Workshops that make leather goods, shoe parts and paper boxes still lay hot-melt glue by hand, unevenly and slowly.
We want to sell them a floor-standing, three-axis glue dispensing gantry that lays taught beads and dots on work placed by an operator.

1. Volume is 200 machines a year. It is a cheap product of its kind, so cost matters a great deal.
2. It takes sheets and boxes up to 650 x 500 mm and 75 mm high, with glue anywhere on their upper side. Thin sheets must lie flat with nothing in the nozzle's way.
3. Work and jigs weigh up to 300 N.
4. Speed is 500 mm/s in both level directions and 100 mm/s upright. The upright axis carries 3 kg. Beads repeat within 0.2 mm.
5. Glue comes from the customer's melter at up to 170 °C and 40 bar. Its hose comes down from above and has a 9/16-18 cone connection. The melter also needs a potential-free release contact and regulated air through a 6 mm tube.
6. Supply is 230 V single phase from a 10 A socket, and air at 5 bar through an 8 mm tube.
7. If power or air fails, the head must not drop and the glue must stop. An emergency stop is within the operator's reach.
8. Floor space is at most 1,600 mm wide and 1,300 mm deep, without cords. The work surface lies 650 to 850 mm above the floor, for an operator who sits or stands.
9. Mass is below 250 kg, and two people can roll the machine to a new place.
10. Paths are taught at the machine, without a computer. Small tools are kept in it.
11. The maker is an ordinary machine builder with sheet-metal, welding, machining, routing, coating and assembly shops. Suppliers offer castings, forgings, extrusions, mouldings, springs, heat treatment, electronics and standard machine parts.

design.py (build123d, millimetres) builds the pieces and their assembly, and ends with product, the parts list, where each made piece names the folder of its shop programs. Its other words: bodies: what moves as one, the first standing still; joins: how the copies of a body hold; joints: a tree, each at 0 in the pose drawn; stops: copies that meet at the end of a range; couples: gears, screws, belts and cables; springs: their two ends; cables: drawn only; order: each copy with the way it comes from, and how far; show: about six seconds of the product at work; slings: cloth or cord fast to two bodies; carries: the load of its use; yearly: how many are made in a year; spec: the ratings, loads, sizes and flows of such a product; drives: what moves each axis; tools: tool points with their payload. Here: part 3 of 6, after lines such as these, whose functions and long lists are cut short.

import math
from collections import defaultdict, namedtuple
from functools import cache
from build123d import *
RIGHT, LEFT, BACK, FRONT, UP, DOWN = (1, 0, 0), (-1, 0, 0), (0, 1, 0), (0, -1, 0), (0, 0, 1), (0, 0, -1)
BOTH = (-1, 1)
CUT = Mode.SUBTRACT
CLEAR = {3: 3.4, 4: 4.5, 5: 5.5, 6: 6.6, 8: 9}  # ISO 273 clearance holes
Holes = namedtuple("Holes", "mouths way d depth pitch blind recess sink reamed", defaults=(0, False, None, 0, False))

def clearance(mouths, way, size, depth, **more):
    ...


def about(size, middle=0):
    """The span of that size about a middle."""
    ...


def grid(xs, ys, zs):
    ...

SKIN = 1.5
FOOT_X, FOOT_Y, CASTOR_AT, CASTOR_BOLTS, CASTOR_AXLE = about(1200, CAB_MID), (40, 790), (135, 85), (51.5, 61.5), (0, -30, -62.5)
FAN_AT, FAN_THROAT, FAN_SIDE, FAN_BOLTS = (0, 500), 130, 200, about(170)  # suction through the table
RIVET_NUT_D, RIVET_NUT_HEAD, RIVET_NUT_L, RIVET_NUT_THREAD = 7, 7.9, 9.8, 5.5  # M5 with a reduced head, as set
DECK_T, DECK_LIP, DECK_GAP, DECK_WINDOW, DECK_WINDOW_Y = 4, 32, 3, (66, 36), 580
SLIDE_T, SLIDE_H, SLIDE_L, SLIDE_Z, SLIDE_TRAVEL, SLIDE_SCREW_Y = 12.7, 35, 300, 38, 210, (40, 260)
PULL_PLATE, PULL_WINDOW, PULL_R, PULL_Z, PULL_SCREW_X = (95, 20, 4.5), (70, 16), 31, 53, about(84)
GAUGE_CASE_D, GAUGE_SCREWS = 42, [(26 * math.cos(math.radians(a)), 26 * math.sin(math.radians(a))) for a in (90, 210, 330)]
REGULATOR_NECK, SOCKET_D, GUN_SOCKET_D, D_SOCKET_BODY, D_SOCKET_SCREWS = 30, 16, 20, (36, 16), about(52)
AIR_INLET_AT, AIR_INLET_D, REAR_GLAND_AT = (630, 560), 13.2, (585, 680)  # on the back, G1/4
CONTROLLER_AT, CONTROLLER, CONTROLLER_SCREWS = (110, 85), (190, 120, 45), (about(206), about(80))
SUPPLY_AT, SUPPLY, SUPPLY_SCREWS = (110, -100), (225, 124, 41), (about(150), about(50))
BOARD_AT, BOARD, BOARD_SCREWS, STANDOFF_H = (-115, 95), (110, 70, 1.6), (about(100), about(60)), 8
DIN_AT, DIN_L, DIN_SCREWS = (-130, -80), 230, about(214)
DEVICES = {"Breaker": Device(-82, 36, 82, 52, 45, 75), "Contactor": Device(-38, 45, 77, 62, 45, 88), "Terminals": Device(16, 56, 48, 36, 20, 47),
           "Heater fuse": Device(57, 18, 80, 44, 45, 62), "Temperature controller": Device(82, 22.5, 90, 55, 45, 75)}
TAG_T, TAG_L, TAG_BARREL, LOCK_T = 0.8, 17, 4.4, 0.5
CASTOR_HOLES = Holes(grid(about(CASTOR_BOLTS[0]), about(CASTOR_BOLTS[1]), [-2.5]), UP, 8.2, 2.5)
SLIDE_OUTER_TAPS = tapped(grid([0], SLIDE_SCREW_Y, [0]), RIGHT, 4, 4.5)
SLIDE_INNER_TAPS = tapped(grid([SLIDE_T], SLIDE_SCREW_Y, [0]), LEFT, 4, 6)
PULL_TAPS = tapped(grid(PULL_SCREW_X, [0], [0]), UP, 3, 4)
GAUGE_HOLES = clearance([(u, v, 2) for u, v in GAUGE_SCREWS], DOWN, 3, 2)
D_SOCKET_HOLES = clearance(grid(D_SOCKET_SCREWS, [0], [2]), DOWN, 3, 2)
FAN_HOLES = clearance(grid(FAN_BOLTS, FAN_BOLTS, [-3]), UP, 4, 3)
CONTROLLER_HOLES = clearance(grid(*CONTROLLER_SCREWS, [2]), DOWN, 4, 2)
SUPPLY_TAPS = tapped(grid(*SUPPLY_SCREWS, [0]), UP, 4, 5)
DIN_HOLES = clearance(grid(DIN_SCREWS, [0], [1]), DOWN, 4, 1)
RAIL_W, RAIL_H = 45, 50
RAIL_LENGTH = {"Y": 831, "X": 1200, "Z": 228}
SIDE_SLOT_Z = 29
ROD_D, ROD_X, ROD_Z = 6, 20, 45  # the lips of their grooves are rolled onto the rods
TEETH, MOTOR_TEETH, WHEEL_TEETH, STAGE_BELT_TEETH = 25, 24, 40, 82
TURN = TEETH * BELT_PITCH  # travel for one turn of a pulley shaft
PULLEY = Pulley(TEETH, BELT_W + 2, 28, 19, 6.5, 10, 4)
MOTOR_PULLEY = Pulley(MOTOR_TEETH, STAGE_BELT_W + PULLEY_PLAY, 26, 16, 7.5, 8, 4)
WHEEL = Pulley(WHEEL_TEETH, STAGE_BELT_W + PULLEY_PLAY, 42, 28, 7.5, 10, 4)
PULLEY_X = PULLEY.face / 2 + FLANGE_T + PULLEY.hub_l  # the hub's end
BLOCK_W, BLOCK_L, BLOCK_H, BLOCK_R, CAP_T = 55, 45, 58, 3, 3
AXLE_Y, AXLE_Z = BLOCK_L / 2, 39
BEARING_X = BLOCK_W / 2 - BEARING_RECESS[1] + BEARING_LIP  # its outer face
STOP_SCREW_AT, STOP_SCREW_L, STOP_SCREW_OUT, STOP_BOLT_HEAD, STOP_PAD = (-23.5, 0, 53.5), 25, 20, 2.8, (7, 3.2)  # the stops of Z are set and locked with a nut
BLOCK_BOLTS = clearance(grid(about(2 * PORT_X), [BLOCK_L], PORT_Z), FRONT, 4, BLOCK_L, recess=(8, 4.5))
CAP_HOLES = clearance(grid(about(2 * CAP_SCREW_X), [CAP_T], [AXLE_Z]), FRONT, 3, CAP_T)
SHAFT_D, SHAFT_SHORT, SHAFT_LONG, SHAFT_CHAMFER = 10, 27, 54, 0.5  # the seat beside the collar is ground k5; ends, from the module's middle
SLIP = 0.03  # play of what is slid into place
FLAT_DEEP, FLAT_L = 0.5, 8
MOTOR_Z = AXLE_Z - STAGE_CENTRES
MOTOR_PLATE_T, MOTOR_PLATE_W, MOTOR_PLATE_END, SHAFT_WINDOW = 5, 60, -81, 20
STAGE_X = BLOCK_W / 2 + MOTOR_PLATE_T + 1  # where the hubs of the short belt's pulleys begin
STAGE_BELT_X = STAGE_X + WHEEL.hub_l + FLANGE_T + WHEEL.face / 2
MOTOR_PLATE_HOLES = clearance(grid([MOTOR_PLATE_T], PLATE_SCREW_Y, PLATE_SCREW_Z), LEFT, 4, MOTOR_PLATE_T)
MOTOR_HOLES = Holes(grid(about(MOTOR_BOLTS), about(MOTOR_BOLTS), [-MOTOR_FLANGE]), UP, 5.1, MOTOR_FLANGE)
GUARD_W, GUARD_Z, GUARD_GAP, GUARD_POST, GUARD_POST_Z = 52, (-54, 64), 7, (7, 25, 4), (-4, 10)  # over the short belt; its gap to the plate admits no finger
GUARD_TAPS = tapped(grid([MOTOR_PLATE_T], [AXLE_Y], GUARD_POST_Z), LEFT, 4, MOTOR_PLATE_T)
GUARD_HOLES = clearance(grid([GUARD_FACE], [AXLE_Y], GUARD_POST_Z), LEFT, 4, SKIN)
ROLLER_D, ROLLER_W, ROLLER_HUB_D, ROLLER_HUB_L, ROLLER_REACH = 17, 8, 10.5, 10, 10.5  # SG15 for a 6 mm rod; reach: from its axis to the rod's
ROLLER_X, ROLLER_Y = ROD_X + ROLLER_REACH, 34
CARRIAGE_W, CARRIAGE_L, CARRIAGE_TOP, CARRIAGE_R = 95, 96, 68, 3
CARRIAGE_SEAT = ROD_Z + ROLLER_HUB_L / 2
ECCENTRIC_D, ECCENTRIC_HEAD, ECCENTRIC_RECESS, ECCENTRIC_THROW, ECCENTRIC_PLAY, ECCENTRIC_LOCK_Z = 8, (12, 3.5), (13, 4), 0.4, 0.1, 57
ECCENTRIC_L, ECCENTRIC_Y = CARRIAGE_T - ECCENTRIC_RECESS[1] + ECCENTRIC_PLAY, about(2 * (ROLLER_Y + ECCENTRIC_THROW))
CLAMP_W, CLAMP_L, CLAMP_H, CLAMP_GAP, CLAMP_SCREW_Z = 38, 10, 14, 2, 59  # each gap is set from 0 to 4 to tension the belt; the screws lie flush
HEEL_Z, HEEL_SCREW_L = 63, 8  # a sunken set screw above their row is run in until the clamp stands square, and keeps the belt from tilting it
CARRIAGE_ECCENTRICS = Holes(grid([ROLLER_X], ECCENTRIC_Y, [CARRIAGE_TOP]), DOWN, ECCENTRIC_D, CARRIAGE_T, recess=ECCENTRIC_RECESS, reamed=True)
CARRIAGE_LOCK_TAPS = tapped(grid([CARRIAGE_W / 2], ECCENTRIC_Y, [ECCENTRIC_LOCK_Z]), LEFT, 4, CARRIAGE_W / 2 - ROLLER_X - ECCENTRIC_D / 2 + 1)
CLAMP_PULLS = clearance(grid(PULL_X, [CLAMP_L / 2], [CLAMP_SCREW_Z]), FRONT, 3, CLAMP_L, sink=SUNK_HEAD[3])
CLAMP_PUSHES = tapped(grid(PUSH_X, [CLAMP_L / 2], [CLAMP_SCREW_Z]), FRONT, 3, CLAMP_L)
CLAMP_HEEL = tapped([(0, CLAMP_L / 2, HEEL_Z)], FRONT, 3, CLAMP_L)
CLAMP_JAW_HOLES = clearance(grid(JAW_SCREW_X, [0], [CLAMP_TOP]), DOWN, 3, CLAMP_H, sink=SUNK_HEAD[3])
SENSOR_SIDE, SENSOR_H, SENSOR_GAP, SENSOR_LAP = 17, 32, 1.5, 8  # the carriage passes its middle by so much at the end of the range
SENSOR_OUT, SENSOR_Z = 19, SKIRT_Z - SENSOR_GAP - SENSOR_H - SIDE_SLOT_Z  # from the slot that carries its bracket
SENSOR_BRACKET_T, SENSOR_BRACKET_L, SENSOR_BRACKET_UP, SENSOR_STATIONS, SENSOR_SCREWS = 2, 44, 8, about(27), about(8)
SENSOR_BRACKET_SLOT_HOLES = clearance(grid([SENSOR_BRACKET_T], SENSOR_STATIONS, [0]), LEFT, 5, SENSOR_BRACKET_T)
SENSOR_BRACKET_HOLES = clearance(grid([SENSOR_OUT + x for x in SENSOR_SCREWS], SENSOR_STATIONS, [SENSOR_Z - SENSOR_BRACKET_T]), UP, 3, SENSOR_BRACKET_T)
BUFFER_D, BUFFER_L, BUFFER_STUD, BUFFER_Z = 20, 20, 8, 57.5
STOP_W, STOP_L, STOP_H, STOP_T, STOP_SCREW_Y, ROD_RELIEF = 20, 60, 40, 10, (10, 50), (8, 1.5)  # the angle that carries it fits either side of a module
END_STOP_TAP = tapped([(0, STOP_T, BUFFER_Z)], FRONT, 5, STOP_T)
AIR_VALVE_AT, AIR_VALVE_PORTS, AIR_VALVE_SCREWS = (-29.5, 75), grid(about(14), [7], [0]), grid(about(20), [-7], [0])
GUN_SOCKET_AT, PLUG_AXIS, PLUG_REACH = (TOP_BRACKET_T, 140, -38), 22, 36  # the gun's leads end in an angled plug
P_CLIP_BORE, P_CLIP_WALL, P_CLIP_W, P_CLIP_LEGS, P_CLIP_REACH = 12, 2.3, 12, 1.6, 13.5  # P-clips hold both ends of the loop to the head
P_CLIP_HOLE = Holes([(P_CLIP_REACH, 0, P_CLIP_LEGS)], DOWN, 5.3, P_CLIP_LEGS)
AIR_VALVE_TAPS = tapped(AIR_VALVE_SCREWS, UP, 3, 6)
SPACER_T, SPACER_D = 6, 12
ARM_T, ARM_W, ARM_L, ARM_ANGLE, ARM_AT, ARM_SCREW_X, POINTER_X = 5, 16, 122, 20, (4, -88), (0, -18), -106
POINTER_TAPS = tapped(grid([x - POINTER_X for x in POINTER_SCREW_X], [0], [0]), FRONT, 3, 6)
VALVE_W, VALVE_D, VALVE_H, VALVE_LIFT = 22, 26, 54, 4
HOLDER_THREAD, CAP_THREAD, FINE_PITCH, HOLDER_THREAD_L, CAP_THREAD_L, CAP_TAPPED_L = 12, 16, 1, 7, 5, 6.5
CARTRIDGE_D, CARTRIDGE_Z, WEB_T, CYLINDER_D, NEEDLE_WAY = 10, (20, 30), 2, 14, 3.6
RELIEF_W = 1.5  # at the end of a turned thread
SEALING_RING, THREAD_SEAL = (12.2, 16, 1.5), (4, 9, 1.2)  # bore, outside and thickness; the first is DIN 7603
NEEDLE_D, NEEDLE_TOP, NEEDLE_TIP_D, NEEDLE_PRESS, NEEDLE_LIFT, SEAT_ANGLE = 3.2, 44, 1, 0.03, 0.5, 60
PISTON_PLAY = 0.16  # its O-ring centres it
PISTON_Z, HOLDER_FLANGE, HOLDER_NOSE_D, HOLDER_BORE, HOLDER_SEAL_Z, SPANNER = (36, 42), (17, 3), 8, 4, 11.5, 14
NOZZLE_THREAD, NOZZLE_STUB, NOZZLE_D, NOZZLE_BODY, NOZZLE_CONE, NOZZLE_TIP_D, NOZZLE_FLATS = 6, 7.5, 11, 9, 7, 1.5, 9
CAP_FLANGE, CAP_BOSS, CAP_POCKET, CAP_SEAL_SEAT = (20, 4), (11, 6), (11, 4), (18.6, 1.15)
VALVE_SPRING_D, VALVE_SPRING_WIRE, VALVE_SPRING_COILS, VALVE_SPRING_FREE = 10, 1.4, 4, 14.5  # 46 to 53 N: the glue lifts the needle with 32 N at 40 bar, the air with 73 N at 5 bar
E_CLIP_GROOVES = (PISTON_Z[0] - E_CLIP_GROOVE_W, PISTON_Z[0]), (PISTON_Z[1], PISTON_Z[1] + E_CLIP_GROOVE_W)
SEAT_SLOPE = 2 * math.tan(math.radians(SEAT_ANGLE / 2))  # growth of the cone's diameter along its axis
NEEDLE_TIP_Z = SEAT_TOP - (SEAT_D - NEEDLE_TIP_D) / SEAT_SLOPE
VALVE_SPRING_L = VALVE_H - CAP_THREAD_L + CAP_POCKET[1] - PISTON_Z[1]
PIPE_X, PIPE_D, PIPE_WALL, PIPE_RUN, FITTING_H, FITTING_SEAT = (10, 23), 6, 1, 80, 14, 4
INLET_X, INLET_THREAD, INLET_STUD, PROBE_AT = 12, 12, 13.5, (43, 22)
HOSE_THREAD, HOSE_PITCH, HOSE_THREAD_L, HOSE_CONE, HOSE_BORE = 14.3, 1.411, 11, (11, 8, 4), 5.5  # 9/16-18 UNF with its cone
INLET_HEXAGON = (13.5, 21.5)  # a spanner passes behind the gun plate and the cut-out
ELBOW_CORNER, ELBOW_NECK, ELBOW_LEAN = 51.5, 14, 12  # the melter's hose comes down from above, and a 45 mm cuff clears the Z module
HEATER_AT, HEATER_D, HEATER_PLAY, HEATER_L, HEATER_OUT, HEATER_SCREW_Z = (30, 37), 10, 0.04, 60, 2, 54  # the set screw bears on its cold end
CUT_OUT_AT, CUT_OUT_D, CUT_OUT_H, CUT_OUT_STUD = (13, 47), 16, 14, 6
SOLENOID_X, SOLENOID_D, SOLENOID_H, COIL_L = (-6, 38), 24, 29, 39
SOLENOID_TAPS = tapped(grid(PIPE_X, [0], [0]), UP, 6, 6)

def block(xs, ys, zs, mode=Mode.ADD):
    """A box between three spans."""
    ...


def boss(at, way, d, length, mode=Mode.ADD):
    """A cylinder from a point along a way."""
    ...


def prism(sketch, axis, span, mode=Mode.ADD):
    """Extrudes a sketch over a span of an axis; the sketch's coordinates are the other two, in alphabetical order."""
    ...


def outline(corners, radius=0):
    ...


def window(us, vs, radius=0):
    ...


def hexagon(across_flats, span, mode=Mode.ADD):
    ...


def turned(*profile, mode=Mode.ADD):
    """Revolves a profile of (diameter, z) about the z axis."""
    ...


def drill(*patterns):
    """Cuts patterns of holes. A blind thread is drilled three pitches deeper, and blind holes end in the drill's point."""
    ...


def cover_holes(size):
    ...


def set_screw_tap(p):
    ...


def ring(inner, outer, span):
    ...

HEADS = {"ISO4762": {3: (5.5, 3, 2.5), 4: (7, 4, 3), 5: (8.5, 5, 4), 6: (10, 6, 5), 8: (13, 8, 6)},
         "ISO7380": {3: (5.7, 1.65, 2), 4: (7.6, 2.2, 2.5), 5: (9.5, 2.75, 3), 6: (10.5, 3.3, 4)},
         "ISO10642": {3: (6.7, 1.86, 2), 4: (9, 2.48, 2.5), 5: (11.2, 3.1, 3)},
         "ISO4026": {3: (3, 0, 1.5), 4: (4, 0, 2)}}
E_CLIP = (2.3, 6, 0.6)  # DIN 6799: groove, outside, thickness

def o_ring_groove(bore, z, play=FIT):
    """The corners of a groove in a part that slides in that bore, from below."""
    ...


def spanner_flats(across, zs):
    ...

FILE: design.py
def make_needle():
    with BuildPart() as needle:
        turned((0, NEEDLE_TIP_Z), (NEEDLE_TIP_D, NEEDLE_TIP_Z), (NEEDLE_D, NEEDLE_TIP_Z + (NEEDLE_D - NEEDLE_TIP_D) / SEAT_SLOPE), (NEEDLE_D, NEEDLE_TOP), (0, NEEDLE_TOP))
        for span in E_CLIP_GROOVES:
            add(ring(E_CLIP[0], NEEDLE_D + 1, span), mode=CUT)
    return needle.part


def make_piston():
    (low, high), d, bore = PISTON_Z, CYLINDER_D - PISTON_PLAY, NEEDLE_D - NEEDLE_PRESS
    with BuildPart() as piston:
        turned((bore, low), (d, low), *o_ring_groove(CYLINDER_D, (low + high) / 2, PISTON_PLAY), (d, high), (bore, high))
    return piston.part


def make_valve_cap():
    (flange, high), (boss_d, boss_h), (pocket, deep), low = CAP_FLANGE, CAP_BOSS, CAP_POCKET, VALVE_H - CAP_THREAD_L
    relief, top = CAP_THREAD - 1.5 * FINE_PITCH, VALVE_H + high + boss_h
    with BuildPart() as cap:
        turned((pocket, low), (CAP_THREAD - 1.2, low), (CAP_THREAD, low + 0.6), (CAP_THREAD, VALVE_H - RELIEF_W), (relief, VALVE_H - RELIEF_W), (relief, VALVE_H), (flange, VALVE_H),
               (flange, VALVE_H + high), (boss_d, VALVE_H + high), (boss_d, top), (4, top), (4, low + deep), (pocket, low + deep))
        spanner_flats(NOZZLE_FLATS, (VALVE_H + high, top))
    return cap.part


def make_valve_spring():
    return ring(VALVE_SPRING_D - 2 * VALVE_SPRING_WIRE, VALVE_SPRING_D, (0, VALVE_SPRING_L))


def make_air_pipe():
    return ring(PIPE_D - 2 * PIPE_WALL, PIPE_D, (0, PIPE_RUN - 2 * FITTING_SEAT))


# ---------------------------------------------------------------- bought parts of the head

def make_pipe_fitting():
    with BuildPart() as fitting:
        boss((0, 0, 0), DOWN, 6, 5)
        hexagon(10, (0, 4))
        boss((0, 0, 4), UP, 8, 2)
        hexagon(10, (6, FITTING_H))
        boss((0, 0, FITTING_SEAT), UP, PIPE_D, FITTING_H, CUT)
        boss((0, 0, -5), UP, 3, FITTING_H, CUT)
    return fitting.part


def make_solenoid_body():
    middle = sum(SOLENOID_X) / 2
    with BuildPart() as body:
        prism(window(SOLENOID_X, about(SOLENOID_D), 1.5), "z", (0, SOLENOID_H))
        boss((SOLENOID_X[0], 0, SOLENOID_H / 2), LEFT, 16, 4)
        boss((middle, 4, SOLENOID_H), UP, 9, 10)  # push-in elbow of the supply
        boss((middle - 4, 4, SOLENOID_H + 9), RIGHT, 9, 22)
        for x in about(14, middle):
            boss((x, -SOLENOID_D / 2, SOLENOID_H - 6), BACK, 3.3, SOLENOID_D, CUT)
        drill(SOLENOID_TAPS)
    return body.part


def make_solenoid_coil():
    with BuildPart() as coil:
        prism(window(about(SOLENOID_D - 2), (1, SOLENOID_H - 1), 3), "x", (SOLENOID_X[1], SOLENOID_X[1] + COIL_L))
        block(about(1, SOLENOID_X[1] + 16), about(SOLENOID_D), (0, SOLENOID_H), CUT)
        boss((SOLENOID_X[1], 0, SOLENOID_H / 2), RIGHT, 15, COIL_L + 5)
    return coil.part


def make_silencer():
    with BuildPart() as silencer:
        hexagon(8, (0, 3))
        turned((0, 3), (7, 3), (5, 6), (0, 6))
    return silencer.part


def make_air_valve():
    with BuildPart() as valve:
        prism(window(about(30), about(24), 2), "z", (0, 26))
        boss((0, 0, 26), UP, 9, 4)
        for at in AIR_VALVE_PORTS:
            boss(at, DOWN, 8, 10)
        drill(AIR_VALVE_TAPS)
    return valve.part


def make_air_valve_nut():
    with BuildPart() as nut:
        turned((0, 30), (15, 30), (15, 35), (13, 36), (0, 36))
    return nut.part


def make_air_valve_plug():
    with BuildPart() as plug:
        prism(window((15, 40), (6, 30), 3), "y", about(22))
        boss((29, 11, 18), BACK, 12, 8)
    return plug.part


def make_heater():
    return disc(HEATER_D - HEATER_PLAY, (HEATER_OUT - HEATER_L, HEATER_OUT))


def make_cut_out():
    with BuildPart() as cut_out:
        boss((0, 0, 0), DOWN, 4, CUT_OUT_STUD)
        hexagon(17, (0, 3))
        boss((0, 0, 0), UP, CUT_OUT_D, CUT_OUT_H)
    return cut_out.part


def make_probe():
    with BuildPart() as probe:
        boss((0, 0, 0), DOWN, 6, 9)
        hexagon(10, (0, 4))
        boss((0, 0, 4), UP, 5, 3)
    return probe.part


def make_heat_break():
    return ring(CLEAR[5], SPACER_D, (0, SPACER_T))


def hose_cone(z):
    """The outline of a hose thread that begins at that height, and of its cone."""
    wide, narrow, long = HOSE_CONE
    return (HOSE_THREAD, z), (HOSE_THREAD, z + HOSE_THREAD_L), (wide, z + HOSE_THREAD_L), (narrow, z + HOSE_THREAD_L + long), (0, z + HOSE_THREAD_L + long)


def make_glue_inlet():
    with BuildPart() as inlet:  # a hose cone outside, a mesh filter inside
        hexagon(17, INLET_HEXAGON)
        turned((0, -34), (7, -34), (7, -INLET_STUD), (INLET_THREAD, -INLET_STUD), (INLET_THREAD, 0), (SEALING_RING[1], 0), (SEALING_RING[1], 3), (INLET_THREAD, 3),
               (INLET_THREAD, INLET_HEXAGON[1]), *hose_cone(INLET_HEXAGON[1]))
        boss((0, 0, -33), UP, HOSE_BORE, 80, CUT)
        for z in range(-31, -15, 3):
            boss((-4, 0, z), RIGHT, 2, 8, CUT)
    return inlet.part


def make_glue_elbow():
    with BuildPart() as outlet:
        turned((0, -6), (12, -6), (12, ELBOW_NECK), *hose_cone(ELBOW_NECK))
    with BuildPart() as elbow:
        hexagon(17.5, (INLET_HEXAGON[1] + 3, INLET_HEXAGON[1] + 19))  # its swivel nut
        boss((0, 0, ELBOW_CORNER), DOWN, 11, ELBOW_CORNER - INLET_HEXAGON[1] - 19)
        add(Plane((0, 0, ELBOW_CORNER), z_dir=BACK) * outlet.part)
        turned((0, INLET_HEXAGON[1]), *hose_cone(INLET_HEXAGON[1]), mode=CUT)
        boss((0, 0, ELBOW_CORNER), DOWN, HOSE_BORE, ELBOW_CORNER, CUT)
        boss((0, -HOSE_BORE / 2 - 0.5, ELBOW_CORNER), BACK, HOSE_BORE + 0.5, 40, CUT)
    return elbow.part


def make_cable_clip():
    axis = P_CLIP_BORE / 2 + P_CLIP_WALL
    with BuildPart() as clip:
        boss((0, -P_CLIP_W / 2, axis), BACK, 2 * axis, P_CLIP_W)
        block((0, P_CLIP_REACH + P_CLIP_W / 2), about(P_CLIP_W), (0, P_CLIP_LEGS))
        boss((0, -P_CLIP_W / 2, axis), BACK, P_CLIP_BORE, P_CLIP_W, CUT)
        drill(P_CLIP_HOLE)
    return clip.part


def make_pointer():
    with BuildPart() as pointer:
        prism(window(about(22), (-10, 9), 2), "y", (-16, 0))
        with Locations((0, -9, -8)), Locations(Rot(0, ARM_ANGLE, 0)):  # the barrel hangs plumb
            Cylinder(6, 20, align=(Align.CENTER, Align.CENTER, Align.MAX))
        drill(POINTER_TAPS)
    return pointer.part


# ---------------------------------------------------------------- bought parts of the cabinet

def make_foot():
    with BuildPart() as foot:
        turned((0, 0), (80, 0), (80, 3), (72, 6), (40, 13), (26, 18), (0, 18))
        hexagon(22, (18, 30))
        boss((0, 0, 30), UP, 16, 105)
    return foot.part


def make_castor_fork():
    with BuildPart() as fork:
        prism(window(about(67), about(77), 6), "z", (-2.5, 0))
        boss((0, 0, -2.5), DOWN, 50, 11.5)
        for side in BOTH:
            prism(outline([(20, -14), (-20, -14), (-42, -60), (-38, -72), (-22, -72)], 3), "x", about(2.5, side * 17.25))
        boss(Vector(CASTOR_AXLE) - (18.5, 0, 0), RIGHT, 8, 37)
        drill(CASTOR_HOLES)
    return fork.part


def make_castor_wheel():
    with BuildPart() as wheel:
        turned((8, -16), (20, -16), (20, -6), (58, -6), (58, -12.5), (70, -12.5), (75, -9), (75, 9), (70, 12.5), (58, 12.5), (58, 6), (20, 6), (20, 16), (8, 16))
    return wheel.part


def make_slide_outer_rail():
    with BuildPart() as rail:
        block((0, SLIDE_T - 2), (2, SLIDE_L), about(SLIDE_H))
        block((SLIDE_OUTER_TAPS.depth, SLIDE_T), (2, SLIDE_L), about(SLIDE_H - 4), CUT)
        drill(SLIDE_OUTER_TAPS)
    return rail.part


def make_slide_inner_rail():
    with BuildPart() as rail:
        block((SLIDE_T - SLIDE_INNER_TAPS.depth, SLIDE_T), (2, SLIDE_L), about(SLIDE_H - 4.1))
        drill(SLIDE_INNER_TAPS)
    return rail.part


def half_ring(inner, outer, ys, mode=Mode.ADD):
    """The half of a ring along y that lies behind the middle of the plate's thickness."""
    with BuildSketch() as half:
        Circle(outer)
        if inner:
            Circle(inner, mode=CUT)
        Rectangle(3 * outer, 2 * outer, align=(Align.CENTER, Align.MIN), mode=CUT)
    prism(Pos(0, PULL_PLATE[2] / 2) * half.sketch, "y", ys, mode)


def make_pull_plate():
    long, high, thick = PULL_PLATE
    with BuildPart() as plate:
        prism(window(about(long), about(high), 1), "z", (0, thick))
        half_ring(0, PULL_R + 3, about(PULL_WINDOW[1] - 1))
        half_ring(0, PULL_R + 1, about(12), CUT)
        block(about(2 * PULL_R + 2), about(12), (thick / 2, thick), CUT)
        drill(PULL_TAPS)
    return plate.part


def make_pull_ring():
    with BuildPart() as pull:
        block(about(2 * PULL_R), about(11.8), (0.5, PULL_PLATE[2] - 0.5))
        half_ring(PULL_R - 5, PULL_R, about(9))
    return pull.part


# Panel parts face +z from the panel's front; those for a 22 mm hole screw into the collar of their contacts
BARREL_L, CONTACTS_DEEP, ISOLATOR_DEEP, GAUGE_DEEP, SOCKET_DEEP, BUTTON_TRAVEL, STOP_TRAVEL = 14, 48, 60, 36, 14, 4, 5
REGULATOR_PORTS, REGULATOR_DEEP = ((-12, -10), (12, -10), (0, 12)), 58  # supply, outlet, gauge
PLUG_L, PENDANT_H, PENDANT_L, PENDANT_HEAD, PENDANT_GRIP = 40, 30, 192, 112, 82
PENDANT_SCREEN, PENDANT_KEYS = ((-38, 38), (128, 174)), ((-32, 32), (22, 118))


def make_contacts():
    with BuildPart() as contacts:
        prism(window(about(29), about(29), 2), "z", (-BARREL_L - 6, -SKIN))
        boss((0, 0, 0), DOWN, 22, BARREL_L + 2, CUT)
        with Locations((0, 0, (-BARREL_L - 6 - CONTACTS_DEEP) / 2)), GridLocations(10.5, 0, 2, 1):
            Box(10, 38, CONTACTS_DEEP - BARREL_L - 6)
    return contacts.part


def make_button_bezel():
    with BuildPart() as bezel:
        turned((0, -BARREL_L), (22, -BARREL_L), (22, 0), (29, 0), (29, 10), (27, 12), (23.1, 12), (23.1, 1), (0, 1))
    return bezel.part


def make_button_cap():
    with BuildPart() as cap:
        turned((0, 6), (23, 6), (23, 12), (21, 13), (0, 13.5))
    return cap.part


def make_stop_collar():
    with BuildPart() as collar:
        turned((0, -BARREL_L), (22, -BARREL_L), (22, 0), (34, 0), (34, 9), (30, 12), (18.1, 12), (18.1, 0), (0, 0))
    return collar.part


def make_stop_head():
    with BuildPart() as head:
        turned((0, 6), (18, 6), (18, 18), (39, 18), (41, 20), (41, 26), (37, 30), (24, 32), (20, 32), (20, 30), (0, 30))
    return head.part


def disc(d, span):
    with BuildPart() as part:
        boss((0, 0, span[0]), UP, d, span[1] - span[0])
    return part.part


def make_stop_centre():
    return disc(20, (30, 31.5))


def make_isolator_plate():
    with BuildPart() as plate:
        prism(window(about(68), about(68), 4), "z", (0, 8))
        chamfer(plate.edges().group_by(Axis.Z)[-1], 1)
        boss((0, 0, 0), DOWN, 22, BARREL_L)
        boss((0, 0, 8), DOWN, 10.1, 8, CUT)
    return plate.part


def make_isolator_knob():
    with BuildPart() as knob:
        turned((0, 1), (10, 1), (10, 8.1), (58, 8.1), (58, 20), (54, 22), (50, 22), (46, 16), (0, 16))
        prism(outline([(-7, 22), (-7, -10), (-3, -32), (3, -32), (7, -10), (7, 22)], 2.5), "z", (12, 38))
    return knob.part


def make_isolator_body():
    with BuildPart() as body:
        prism(window(about(50), about(58), 4), "z", (-ISOLATOR_DEEP, -BARREL_L))
        boss((0, 0, -SKIN), DOWN, 34, BARREL_L)
        boss((0, 0, 0), DOWN, 22, BARREL_L + 2, CUT)
    return body.part


def make_gauge_case():
    with BuildPart() as case:
        turned((0, -GAUGE_DEEP), (10, -GAUGE_DEEP), (10, -24), (GAUGE_CASE_D, -24), (GAUGE_CASE_D, 0), (60, 0), (60, 2), (45, 2), (44, 6), (39, 6), (39, -2), (0, -2))
        drill(GAUGE_HOLES)
    return case.part


def make_gauge_dial():
    with BuildPart() as dial:
        add(ring(2, 39, (-2, 1)))
        with BuildSketch(Plane.XY.offset(1)):
            with PolarLocations(15.5, 11, -45, 270, endpoint=True):
                Rectangle(4, 0.7)
        extrude(amount=-0.3, mode=CUT)
    return dial.part


def make_gauge_hand():
    with BuildPart() as hand:
        prism(Rot(0, 0, 215) * outline([(-7, -1.4), (16, -0.3), (16, 0.3), (-7, 1.4)]), "z", (1.6, 2.2))
        boss((0, 0, 1), UP, 4.5, 1.6)
        boss((0, 0, 1), DOWN, 2, 3)
    return hand.part


def make_gauge_glass():
    return disc(39, (4, 5.5))


def make_regulator_body():
    with BuildPart() as body:
        prism(window(about(40), about(40), 4), "z", (-46, -SKIN))
        boss((0, 0, -SKIN), UP, REGULATOR_NECK, SKIN + 9)
        for x, y in REGULATOR_PORTS:
            boss((x, y, -46), DOWN, 11, REGULATOR_DEEP - 46)
    return body.part


def make_regulator_knob():
    with BuildPart() as knob:
        turned((0, 9), (28, 9), (26, 40), (23, 42), (0, 42))
        with PolarLocations(14, 12), Locations((0, 0, 30)):
            Cylinder(1.6, 26, mode=CUT)
    return knob.part


def make_regulator_ring():
    with BuildPart() as nut:
        add(ring(REGULATOR_NECK, 40, (0, 7)))
        with PolarLocations(20.6, 18):
            Cylinder(1.3, 14, mode=CUT)
    return nut.part


def d_shell():
    return outline([(-11.5, -4), (11.5, -4), (12.8, 4), (-12.8, 4)], 2)  # DA-15 shell


def make_pendant_socket():
    with BuildPart() as socket:
        prism(window(about(66), about(36), 8), "z", (0, 2))
        block(about(D_SOCKET_BODY[0]), about(D_SOCKET_BODY[1]), (-SOCKET_DEEP, 0))
        prism(d_shell(), "z", (-4, 2), CUT)
        drill(D_SOCKET_HOLES)
    return socket.part


def make_pendant_plug():
    with BuildPart() as plug:
        prism(d_shell(), "z", (-6, 0))
        prism(outline([(-16, 0), (16, 0), (16, 12), (8, 20), (8, 30), (-8, 30), (-8, 20), (-16, 12)], 1.5), "y", about(15))
        boss((0, 0, 30), UP, 10, PLUG_L - 30)
        for x in about(27):
            boss((x, 0, 12), UP, 6, 22)  # thumb screws
    return plug.part


def make_pendant_case():
    head, grip = PENDANT_HEAD / 2, PENDANT_GRIP / 2
    with BuildPart() as case:
        prism(outline([(-grip, 0), (grip, 0), (grip, 84), (head, 110), (head, PENDANT_L), (-head, PENDANT_L), (-head, 110), (-grip, 84)], 12), "z", (0, PENDANT_H))
        fillet(case.edges().group_by(Axis.Z)[-1] + case.edges().group_by(Axis.Z)[0], 6)
        for area in (PENDANT_SCREEN, PENDANT_KEYS):
            prism(window(*area, 3), "z", (PENDANT_H - 1.5, PENDANT_H), CUT)
        prism(Pos(0, PENDANT_H / 2) * d_shell(), "y", (0, 6), CUT)
    return case.part


def make_pendant_screen():
    with BuildPart() as screen:
        prism(window(*PENDANT_SCREEN, 3), "z", (PENDANT_H - 1.5, PENDANT_H - 0.5))
    return screen.part


def make_pendant_keys():
    with BuildPart() as keys:
        prism(window(*PENDANT_KEYS, 3), "z", (PENDANT_H - 1.5, PENDANT_H - 0.5))
        with BuildSketch(Plane.XY.offset(PENDANT_H - 0.5)):
            with Locations((0, sum(PENDANT_KEYS[1]) / 2)), GridLocations(12, 13, 5, 7):
                Rectangle(9.5, 10)
        extrude(amount=1)
    return keys.part


def round_socket(d, pins):
    with BuildPart() as socket:  # GX16 or GX20
        turned((0, -SOCKET_DEEP), (d, -SOCKET_DEEP), (d, 0), (d + 3, 0), (d + 3, 2), (d, 2), (d, 8), (d - 3.5, 8), (d - 3.5, -2), (0, -2))
        with PolarLocations(0.22 * d, pins), Locations((0, 0, 1)):
            Cylinder(0.75, 6)
    return socket.part


def make_round_socket():
    return round_socket(SOCKET_D, 2)


def make_melter_socket():
    return round_socket(SOCKET_D, 3)


def make_gun_socket():
    return round_socket(GUN_SOCKET_D, 4)


def make_gun_plug():
    with BuildPart() as plug:
        turned((GUN_SOCKET_D, 2.5), (23.5, 2.5), (23.5, 12), (19, 12), (19, PLUG_AXIS + 10), (0, PLUG_AXIS + 10), (0, 8), (GUN_SOCKET_D, 8))
        boss((0, 0, PLUG_AXIS), FRONT, 17, PLUG_REACH - 10)
        boss((0, 0, PLUG_AXIS), FRONT, 14, PLUG_REACH)  # cord grip
    return plug.part


def panel_nut(d, across, high):
    with BuildPart() as nut:
        hexagon(across, (-SKIN - high, -SKIN))
        boss((0, 0, 0), DOWN, d, SKIN + high, CUT)
    return nut.part


def make_panel_nut():
    return panel_nut(SOCKET_D, 19, 4)


def make_gun_socket_nut():
    return panel_nut(GUN_SOCKET_D, 23, 4)


def make_gland_nut():
    return panel_nut(SOCKET_D, 22, 5)


def make_gland():
    with BuildPart() as gland:
        turned((0, -8), (SOCKET_D, -8), (SOCKET_D, 0), (15, 5.5), (21, 5.5), (21, 19), (15, 25), (0, 25))
        hexagon(19, (0, 3.5))
        boss((0, 0, -8), UP, 10.5, 33, CUT)
    return gland.part


def make_grommet():
    long, wide = DECK_WINDOW
    with BuildPart() as grommet:
        prism(window(about(long + 6), about(wide + 6), 11), "z", (-1.5, DECK_T + 1.5))
        prism(window(about(long + 8), about(wide + 8)), "z", (0, DECK_T), CUT)
        prism(window(about(long), about(wide), 8), "z", (0, DECK_T))
        prism(window(about(long - 4), about(wide - 4), 6), "z", (-1.5, DECK_T + 1.5), CUT)
    return grommet.part


def make_air_inlet():
    with BuildPart() as inlet:
        boss((0, 0, 0), DOWN, AIR_INLET_D, 10)
        hexagon(17, (0, 8))
        boss((0, 0, 8), UP, 14, 14)
        boss((0, 0, -10), UP, 8, 32, CUT)
    return inlet.part


def make_air_outlet():
    with BuildPart() as outlet:
        boss((0, 0, 0), DOWN, SOCKET_D, SOCKET_DEEP)
        hexagon(19, (0, 5))
        boss((0, 0, 5), UP, 12, 8)
        boss((0, 0, -SOCKET_DEEP), UP, 6, 30, CUT)
    return outlet.part


def make_air_filter():
    with BuildPart() as air_filter:
        prism(window(about(40), about(40), 4), "z", (-40 - SKIN, -SKIN))
        boss((0, -20, -20 - SKIN), FRONT, 34, 70)  # the bowl hangs down
        boss((0, -90, -20 - SKIN), FRONT, 10, 12)
        for x in about(14):
            boss((x, 0, -40 - SKIN), DOWN, 12, 14)
        boss((0, 0, -SKIN), DOWN, AIR_INLET_D, 10, CUT)
    return air_filter.part


def make_fan():
    with BuildPart() as fan:
        prism(window(about(FAN_SIDE), about(FAN_SIDE), 8), "z", (-3, 0))
        boss((0, 0, 0), DOWN, FAN_THROAT - 10, 3, CUT)
        with PolarLocations(66, 9), Locations(Location((0, 0, -28), 50)):
            Box(34, 2, 50)
        boss((0, 0, -53), DOWN, 160, 3)
        boss((0, 0, -25), DOWN, 70, 50)
        drill(FAN_HOLES)
    return fan.part


def make_controller():
    long, wide, high = CONTROLLER
    with BuildPart() as controller:
        block(about(long + 30), about(wide), (0, 2))
        block(about(long), about(wide), (0, high))
        with Locations((0, 0, high)), GridLocations(10, 0, 17, 1):
            Box(5, wide - 30, 12, mode=CUT)  # fins over the three stepper drives
        for side in BOTH:
            block(about(long - 20), about(20, side * wide / 2), (10, 26))  # plug-in terminals
        drill(CONTROLLER_HOLES)
    return controller.part


def make_power_supply():
    long, wide, high = SUPPLY
    with BuildPart() as supply:
        block(about(long), about(wide), (0, high))
        block((-long / 2, 16 - long / 2), about(wide - 10), (18, high), CUT)  # screw terminals
        boss((55, 0, high), DOWN, 58, 3, CUT)
        drill(SUPPLY_TAPS)
    return supply.part


def make_standoff():
    with BuildPart() as standoff:
        hexagon(5.5, (0, STANDOFF_H))
        boss((0, 0, 0), DOWN, 3, 5)
        boss((0, 0, STANDOFF_H), DOWN, 3, 6, CUT)
    return standoff.part


def make_guard_post():
    across, high, stud = GUARD_POST
    with BuildPart() as post:
        hexagon(across, (0, high))
        boss((0, 0, 0), DOWN, 4, stud)
        boss((0, 0, high), DOWN, 4, 8, CUT)
    return post.part


def make_din_rail():
    with BuildPart() as rail:  # EN 60715, 35 x 7.5
        prism(outline([(-17.5, 7.5), (-17.5, 6.5), (-13.5, 6.5), (-13.5, 0), (13.5, 0), (13.5, 6.5), (17.5, 6.5), (17.5, 7.5), (12.5, 7.5), (12.5, 1), (-12.5, 1), (-12.5, 7.5)]), "x", about(DIN_L))
        drill(DIN_HOLES)
    return rail.part


def rail_device(name):
    """A housing that hooks behind both lips of the DIN rail."""
    _, wide, long, shoulder, nose, high = DEVICES[name]
    with BuildPart() as device:
        block(about(wide), about(long), (4, shoulder))
        block(about(wide), about(nose), (shoulder, high))
        block(about(wide), about(35), (6.5, 7.5), CUT)
        block(about(wide), about(33.6), (4, 6.5), CUT)
    return device.part


def make_breaker():
    return rail_device("Breaker")


def make_contactor():
    return rail_device("Contactor")


def make_terminals():
    return rail_device("Terminals")


def make_heater_fuse():
    return rail_device("Heater fuse")


def make_temperature_controller():
    return rail_device("Temperature controller")


def make_earth_tag():
    with BuildPart() as tag:
        add(ring(4.3, 8, (0, TAG_T)))
        block((3, 8), about(4), (0, TAG_T))
        boss((8, 0, TAG_BARREL / 2), RIGHT, TAG_BARREL, TAG_L - 8)
        block((7, 9), about(2), (0, 1.5))
    return tag.part


def make_mains_plug():
    with BuildPart() as plug:
        prism(outline([(-7, 0), (7, 0), (18, 25), (18, 42), (-18, 42), (-18, 25)], 3), "z", (0, 30))
        for x, z in ((-7, 10), (7, 10), (0, 22)):
            block(about(1.5, x), (42, 60), about(6.3, z))
    return plug.part


# ---------------------------------------------------------------- the order of assembly
# Screws, set screws and studs on the modules, the bridge and the Z slide go in with threadlocker, unless they have a lock nut.

places, bodies = defaultdict(list), {"frame": []}
order, joins, joints, stops, couples, springs, slings = [], [], [], [], [], [], []
earths, clips, HERE = {}, {}, Location()


def toward(at, way, across=None):
    """A place whose z axis points that way."""
    return Plane(at, x_dir=across, z_dir=way).location


def facing(at, way):
    """A place on an upright panel, with z out of it and y up."""
    return toward(at, way, Vector(UP).cross(Vector(way)))


def tidy(vector):
    return [round(v, 3) + 0 for v in vector]


class Bench:
    """Puts pieces one after another, in coordinates of its own; what it builds goes on as one group."""

    def __init__(self, name, body, at=HERE, steps=None):
        self.name, self.body, self.at, self.steps = name, body, at, [] if steps is None else steps

    def moved(self, at=HERE, body=None):
        """The same run of steps, seen from another place or for another body."""
        return Bench(self.name, body or self.body, self.at * at, self.steps)

    def aside(self, name, at=HERE, body=None):
        return Bench(name, body or self.body, self.at * at)

    def point(self, at):
        return tidy((self.at * Pos(at)).position)

    def way(self, way):
        return tidy((self.at * Pos(way)).position - self.at.position)

    def place(self, piece, at=HERE, body=None):
        places[piece].append(self.at * at)
        name = f"{piece}-{len(places[piece])}"
        bodies.setdefault(body or self.body, []).append(name)
        return name

    def step(self, names, come, travel, **more):
        way = {"from": self.way(come), "travel": travel} if come else {}
        self.steps.append({"put": names, **way, **more})

    def put(self, piece, at=HERE, come=None, travel=0, body=None, **more):
        name = self.place(piece, at, body)
        self.step([name], come, travel, **more)
        return name

    def several(self, piece, ats, come, travel, body=None, **more):
        names = [self.place(piece, at, body) for at in ats]
        self.step(names, come, travel, **more)
        return names

    def screws(self, piece, holes, at=HERE, lift=0, body=None, then=()):
        """One screw in each hole of a pattern, whose piece lies at that place; then: the further moves that take it into the open."""
        out, seat, bench = -Vector(holes.way), (holes.recess[1] if holes.recess else 0) - lift, self.moved(at)
        ats, travel = [toward(Vector(m) - out * seat, out) for m in holes.mouths], float(piece.rpartition("x")[2]) + 3
        if then:
            return bench.several(piece, ats, None, 0, body, path=[bench.way(out * travel), *map(list, then)])
        return bench.several(piece, ats, out, travel, body)

    def weld(self, piece, at, come, travel, *to):
        name = self.put(piece, at, come, travel)
        join("weld", name, *to)
        return name

    def mount(self, group, come, travel, **more):
        order.append({"group": group.name, "steps": group.steps})
        self.step(["@" + group.name], come, travel, **more)

    def joint(self, name, kind, moves, at, axis, **more):
        joints.append({"name": name, "type": kind, "on": self.body, "moves": moves, "at": self.point(at), "axis": self.way(axis), **more})


def join(how, piece, *others):
    joins.extend([piece, other, how] for other in others)


def fit_stop_screw(end, padded):
    """A plain screw stops the head firmly above the table; the bolt at the top has a pad."""
    head = STOP_BOLT_HEAD + STOP_PAD[1] if padded else HEADS["ISO4762"][4][1]
    stop, at = end.aside(end.name + " stop", toward(STOP_SCREW_AT, FRONT, RIGHT)), Pos(0, 0, STOP_SCREW_OUT - head)
    parts = [stop.place(piece, at) for piece in (("Stop bolt", "Stop bolt pad") if padded else (f"Cap screw M4x{STOP_SCREW_L}",))]
    stop.step(parts, None, 0)
    join("glue", *parts)  # the pad comes bonded on
    stop.put("Nut M4", HERE, DOWN, STOP_SCREW_L)
    end.mount(stop, FRONT, STOP_SCREW_L)
    return parts[-1]

def build_end(module, name, at, block_piece, shaft_piece, turn, stopped):
    """An end block with its bearings, shaft and belt pulley; name is the body that turns. The first bearing is pressed up to the collar, and goes in
    with the shaft; the second slides on with retaining compound, and only its outer ring is pressed."""
    end, axle = module.aside(f"{module.name} {shaft_piece.lower()}", at), (0, AXLE_Y, AXLE_Z)
    housing = end.put(block_piece)
    if all(joint["name"] != name for joint in joints):
        end.joint(name, "hinge", name, axle, RIGHT)
    turning = Pos(axle) * Rot(turn, 0, 0)
    rotor, spindle = end.moved(turning, name), end.aside(end.name + " with its bearing")
    pulley = rotor.place("Belt pulley", toward((PULLEY_X, 0, 0), LEFT, BACK))
    end.step([pulley], BACK, BLOCK_L)
    shaft = spindle.put(shaft_piece, turning * toward((0, 0, 0), RIGHT, BACK), body=name)
    faces = [toward((side * BEARING_X, AXLE_Y, AXLE_Z), (side, 0, 0), DOWN) for side in BOTH]
    first, second = [[end.place("Bearing outer ring", face), end.place("Bearing inner ring", face, name)] for face in faces]
    spindle.step(first, LEFT, SHAFT_LONG)
    end.mount(spindle, LEFT, BLOCK_W + SHAFT_LONG)
    end.step(second, RIGHT, SHAFT_LONG)
    join("press", housing, first[0], second[0])
    join("press", shaft, first[1])
    join("glue", shaft, second[1])
    fit_set_screw(rotor, PULLEY, toward((PULLEY_X, 0, 0), LEFT, BACK))
    for side, face in zip(BOTH, faces):
        join("snap", end.put("Circlip", face, (side, 0, 0), SHAFT_LONG, name), shaft)
    stop = stopped and fit_stop_screw(end, block_piece == "Drive block")
    module.moved(at).mount(end, BACK, 40)
    module.screws("Cap screw M4x50", BLOCK_BOLTS, at)
    return pulley, shaft, stop


def fit_set_screw(bench, p, at):
    """The set screw of a pulley at that place; it bears on the shaft's flat."""
    length = 8 if p is WHEEL else 5
    bench.screws(f"Set screw M4x{length}", set_screw_tap(p), at, lift=length + p.bore / 2 - FLAT_DEEP - p.hub / 2)


def build_carriage(module, name, y, body):
    """A carriage with its four rollers and two belt clamps, slid onto the rods."""
    carriage = module.aside(name + " carriage", Pos(0, y, 0), body)
    plate = carriage.put("Carriage")
    carriage.several("Eccentric", [Pos(x, y, CARRIAGE_SEAT + ECCENTRIC_L) * Rot(0, 0, 180 * (y < 0)) for x, y, _ in CARRIAGE_ECCENTRICS.mouths], UP, 25)
    rollers = []
    for k, at in enumerate(grid(about(2 * ROLLER_X), about(2 * ROLLER_Y), [ROD_Z]), 1):
        roller = f"{name} roller {k}"
        rings = [carriage.place("Roller outer ring", Pos(at), roller), carriage.place("Roller inner ring", Pos(at))]
        carriage.step(rings, DOWN, 20)
        carriage.screws("Button screw M5x20", Holes([(0, 0, -ROLLER_HUB_L / 2)], UP, 5, ROLLER_HUB_L), Pos(at))
        carriage.joint(roller, "hinge", roller, at, UP)
        rollers.append((roller, rings[0], at[0] > 0))
    carriage.screws("Set screw M4x12", CARRIAGE_LOCK_TAPS, lift=12 + ROLLER_X + (ECCENTRIC_D - SLIP - CARRIAGE_W) / 2)
    jaws = []
    for turn in (0, 180):
        clamp = carriage.moved(Rot(0, 0, turn) * Pos(0, (CARRIAGE_L + CLAMP_L) / 2 + CLAMP_GAP, 0))
        clamp.put("Belt clamp", HERE, BACK, 20)
        clamp.screws("Sunk screw M3x20", CLAMP_PULLS)
        clamp.screws(f"Set screw M3x{HEEL_SCREW_L}", CLAMP_HEEL, lift=HEEL_SCREW_L - CLAMP_L - CLAMP_GAP)
        clamp.screws("Set screw M3x12", CLAMP_PUSHES)
        jaws.append(clamp.put("Clamp jaw", HERE, DOWN, 20))
        clamp.screws("Sunk screw M3x20", CLAMP_JAW_HOLES)
    return carriage, plate, rollers, jaws


def build_stage(module, name, at, motor_piece, across):
    """The motor on its plate, and the short belt to the pulley shaft under its guard."""
    drive, rotor_body = module.aside(name + " drive", at), name + " motor"
    plate_at, motor_at = Pos(BLOCK_W / 2, 0, 0), toward((BLOCK_W / 2, AXLE_Y, MOTOR_Z), RIGHT, across)
    drive.put("Motor plate", plate_at)
    motor = [drive.place(motor_piece, motor_at), drive.place(motor_piece + " shaft", motor_at, rotor_body)]
    brake = [drive.place("Brake", motor_at)] if motor_piece == "Brake motor" else []
    drive.step(motor + brake, LEFT, 30)
    drive.screws("Cap screw M5x16", MOTOR_HOLES, motor_at)
    drive.moved(motor_at).several("Lock nut M5", [Pos(x, y, MOTOR_PLATE_T) for x, y, _ in MOTOR_HOLES.mouths], UP, 10)
    drive.joint(rotor_body, "hinge", rotor_body, (0, AXLE_Y, MOTOR_Z), RIGHT)
    rotor, pulley_at = drive.moved(body=rotor_body), toward((STAGE_X, AXLE_Y, MOTOR_Z), RIGHT, across)
    pulley = rotor.put("Motor pulley", pulley_at, RIGHT, 25)
    fit_set_screw(rotor, MOTOR_PULLEY, pulley_at)
    end = module.moved(at)
    end.mount(drive, RIGHT, 160)
    end.screws("Button screw M4x12", MOTOR_PLATE_HOLES, plate_at)
    shaft, wheel_at = end.moved(body=name + " drive shaft"), toward((STAGE_X, AXLE_Y, AXLE_Z), RIGHT, BACK)
    wheel = shaft.put("Drive wheel", wheel_at, RIGHT, 25)
    fit_set_screw(shaft, WHEEL, wheel_at)
    belt = end.put("Motor belt", toward((STAGE_BELT_X, AXLE_Y, AXLE_Z), RIGHT, DOWN), in_place="wound")  # endless: slipped on with the motor slid in
    couples.append({"follows": rotor_body, "drive": name + " drive shaft", "ratio": WHEEL_TEETH / MOTOR_TEETH, "between": [pulley, wheel], "belt": belt})
    guard = end.moved(plate_at)
    guard.several("Guard post", [toward(mouth, RIGHT, UP) for mouth in GUARD_TAPS.mouths], RIGHT, 30)
    guard.put("Belt guard", HERE, RIGHT, 30)
    guard.screws("Button screw M4x6", GUARD_HOLES)
    return motor


def fit_sensor(bench, slot_at, station):
    """A home sensor on its bracket, whose x axis stands out of a T-slot; the sensor takes one of its two stations, the slot's screw the other."""
    unit = bench.aside(bench.name + " sensor", slot_at)
    y = SENSOR_STATIONS[station]
    unit.put("Sensor bracket")
    unit.put("Home sensor", Pos(SENSOR_OUT, y, SENSOR_Z), UP, 30)
    unit.screws("Button screw M3x8", SENSOR_BRACKET_HOLES._replace(mouths=[m for m in SENSOR_BRACKET_HOLES.mouths if m[1] == y]))
    bench.moved(slot_at).mount(unit, RIGHT, 60)
    bench.screws("Button screw M5x8", SENSOR_BRACKET_SLOT_HOLES._replace(mouths=[(SENSOR_BRACKET_T, -y, 0)]), slot_at)


def fit_end_stop(module, length, side, end, y):
    """A buffer on an angle in the slot of that side, towards the near (-1) or the far (1) end; the carriage meets it when its middle is at y."""
    back = y + end * (CARRIAGE_L / 2 + BUFFER_L + STOP_T)
    at, stations = Pos(side * (RAIL_W + STOP_W) / 2, back, 0) * Rot(0, 0, 180 * (end > 0)), [back - end * v for v in STOP_SCREW_Y[::-1]]
    for v in stations:
        module.put("Slot nut", toward((side * RAIL_W / 2, v, SIDE_SLOT_Z), (side, 0, 0), UP), (0, end, 0), (length - v if end > 0 else v) + 10)
    module.put("End stop", at, (side, 0, 0), 20)
    module.screws("Button screw M5x25", clearance(grid([side * (RAIL_W / 2 + STOP_W)], stations, [SIDE_SLOT_Z]), (-side, 0, 0), 5, STOP_W))
    return module.put("Buffer", at * toward(END_STOP_TAP.mouths[0], BACK), (0, -end, 0), BUFFER_STUD + 2)


Module = namedtuple("Module", "bench carriage motor shaft stops")


def build_module(name, axis, at, base, moving, y, base_nuts, motor=None, shaft="Drive shaft", sensor=None, end_stops=()):
    """A whole belt module. y: where its carriage stands; base_nuts: where the base slot takes screws; sensor: the side that carries it, and where the
    carriage homes; end_stops: the side, the end and the carriage's place for each buffer. Without any, the end blocks carry stop screws."""
    module, length, drive = Bench(name + " module", base, at), RAIL_LENGTH[axis], axis + " drive shaft"
    rail = module.put(axis + " extrusion")
    rods = module.several(axis + " rod", [toward((x, 0, ROD_Z), BACK) for x in about(2 * ROD_X)], BACK, length + 10)
    join("crimp", rail, *rods)
    for v in sorted(base_nuts):
        module.put("Slot nut", toward((0, v, 0), DOWN, RIGHT), BACK, length - v + 10)
    if sensor:
        side, home = sensor
        sensor_y = home + CARRIAGE_L / 2 - SENSOR_LAP
        slot_at = Pos(side * RAIL_W / 2, sensor_y + SENSOR_STATIONS[0], SIDE_SLOT_Z) * Rot(0, 0, 180 * (side < 0))
        module.put("Slot nut", toward((side * RAIL_W / 2, sensor_y + 2 * SENSOR_STATIONS[0], SIDE_SLOT_Z), (side, 0, 0), UP), BACK, 80)
        fit_sensor(module, slot_at, side > 0)
    carriage, plate, rollers, jaws = build_carriage(module, name, y, moving)
    module.mount(carriage, FRONT, y + CARRIAGE_L)
    buffers = [fit_end_stop(module, length, *stop) for stop in end_stops]
    ends = (Rot(0, 0, 180), Pos(0, length, 0))
    idler, _, first = build_end(module, name + " idler shaft", ends[0], "Idler block", "Idler shaft", 180 / TEETH, not buffers)
    pulley, drive_shaft, last = build_end(module, drive, ends[1], "Drive block" if motor else "Idler block", shaft, 0, not buffers)
    belt = module.put(axis + " belt", toward((0, length + AXLE_Y, AXLE_Z), LEFT, FRONT), in_place="threaded")
    for end in ends:
        module.moved(end).put("End cap", Pos(0, BLOCK_L, 0), BACK, 20)
        module.screws("Button screw M3x8", CAP_HOLES, end * Pos(0, BLOCK_L, 0))
    if motor:
        couples.append({"follows": drive, "drive": axis.lower(), "ratio": -360 / TURN, "between": [pulley, jaws[0]], "belt": belt})
    couples.append({"follows": name + " idler shaft", "drive": drive, "between": [idler, pulley], "belt": belt})
    couples.extend({"follows": roller, "drive": axis.lower(), "between": [tread, rods[side]], "friction": True} for roller, tread, side in rollers)
    return Module(module, plate, motor and build_stage(module, axis, ends[1], motor, UP if axis == "Y" else BACK), drive_shaft, buffers or [first, last])


def clinched(bench, piece, at, holes_at, mouths):
    """A sheet with M4 clinch nuts pressed into its back; the mouths lie on its face, seen from holes_at."""
    unit = bench.aside(piece.lower())
    sheet = unit.put(piece, at)
    join("press", sheet, *unit.moved(holes_at).several("Clinch nut M4", [toward((u, v, -SKIN), DOWN) for u, v, *_ in mouths], DOWN, 10))
    return unit, sheet


def fit_cover(bench, piece, size, at):
    bench.moved(at).put(piece, HERE, UP, 30)
    bench.screws("Button screw M4x8", cover_holes(size), at)


def fit_earth(bench, at, stud=False):
    """An earth tag on a toothed washer, on a masked spot and a screw or stud of its own; gives the tag's place."""
    point, top = bench.moved(at), LOCK_T + TAG_T
    point.put("Toothed washer", HERE, UP, 12)
    point.put("Earth tag", Pos(0, 0, LOCK_T), UP, 12)
    point.put("Lock nut M4" if stud else "Button screw M4x6", Pos(0, 0, top), UP, 12)
    return point.at * Pos(0, 0, LOCK_T)


def fit_rivet_nuts(bench, mouths, out):
    for mouth, tube_copy in mouths:
        join("crimp", bench.put("Rivet nut", toward(mouth, out), out, RIVET_NUT_L + 3), tube_copy)
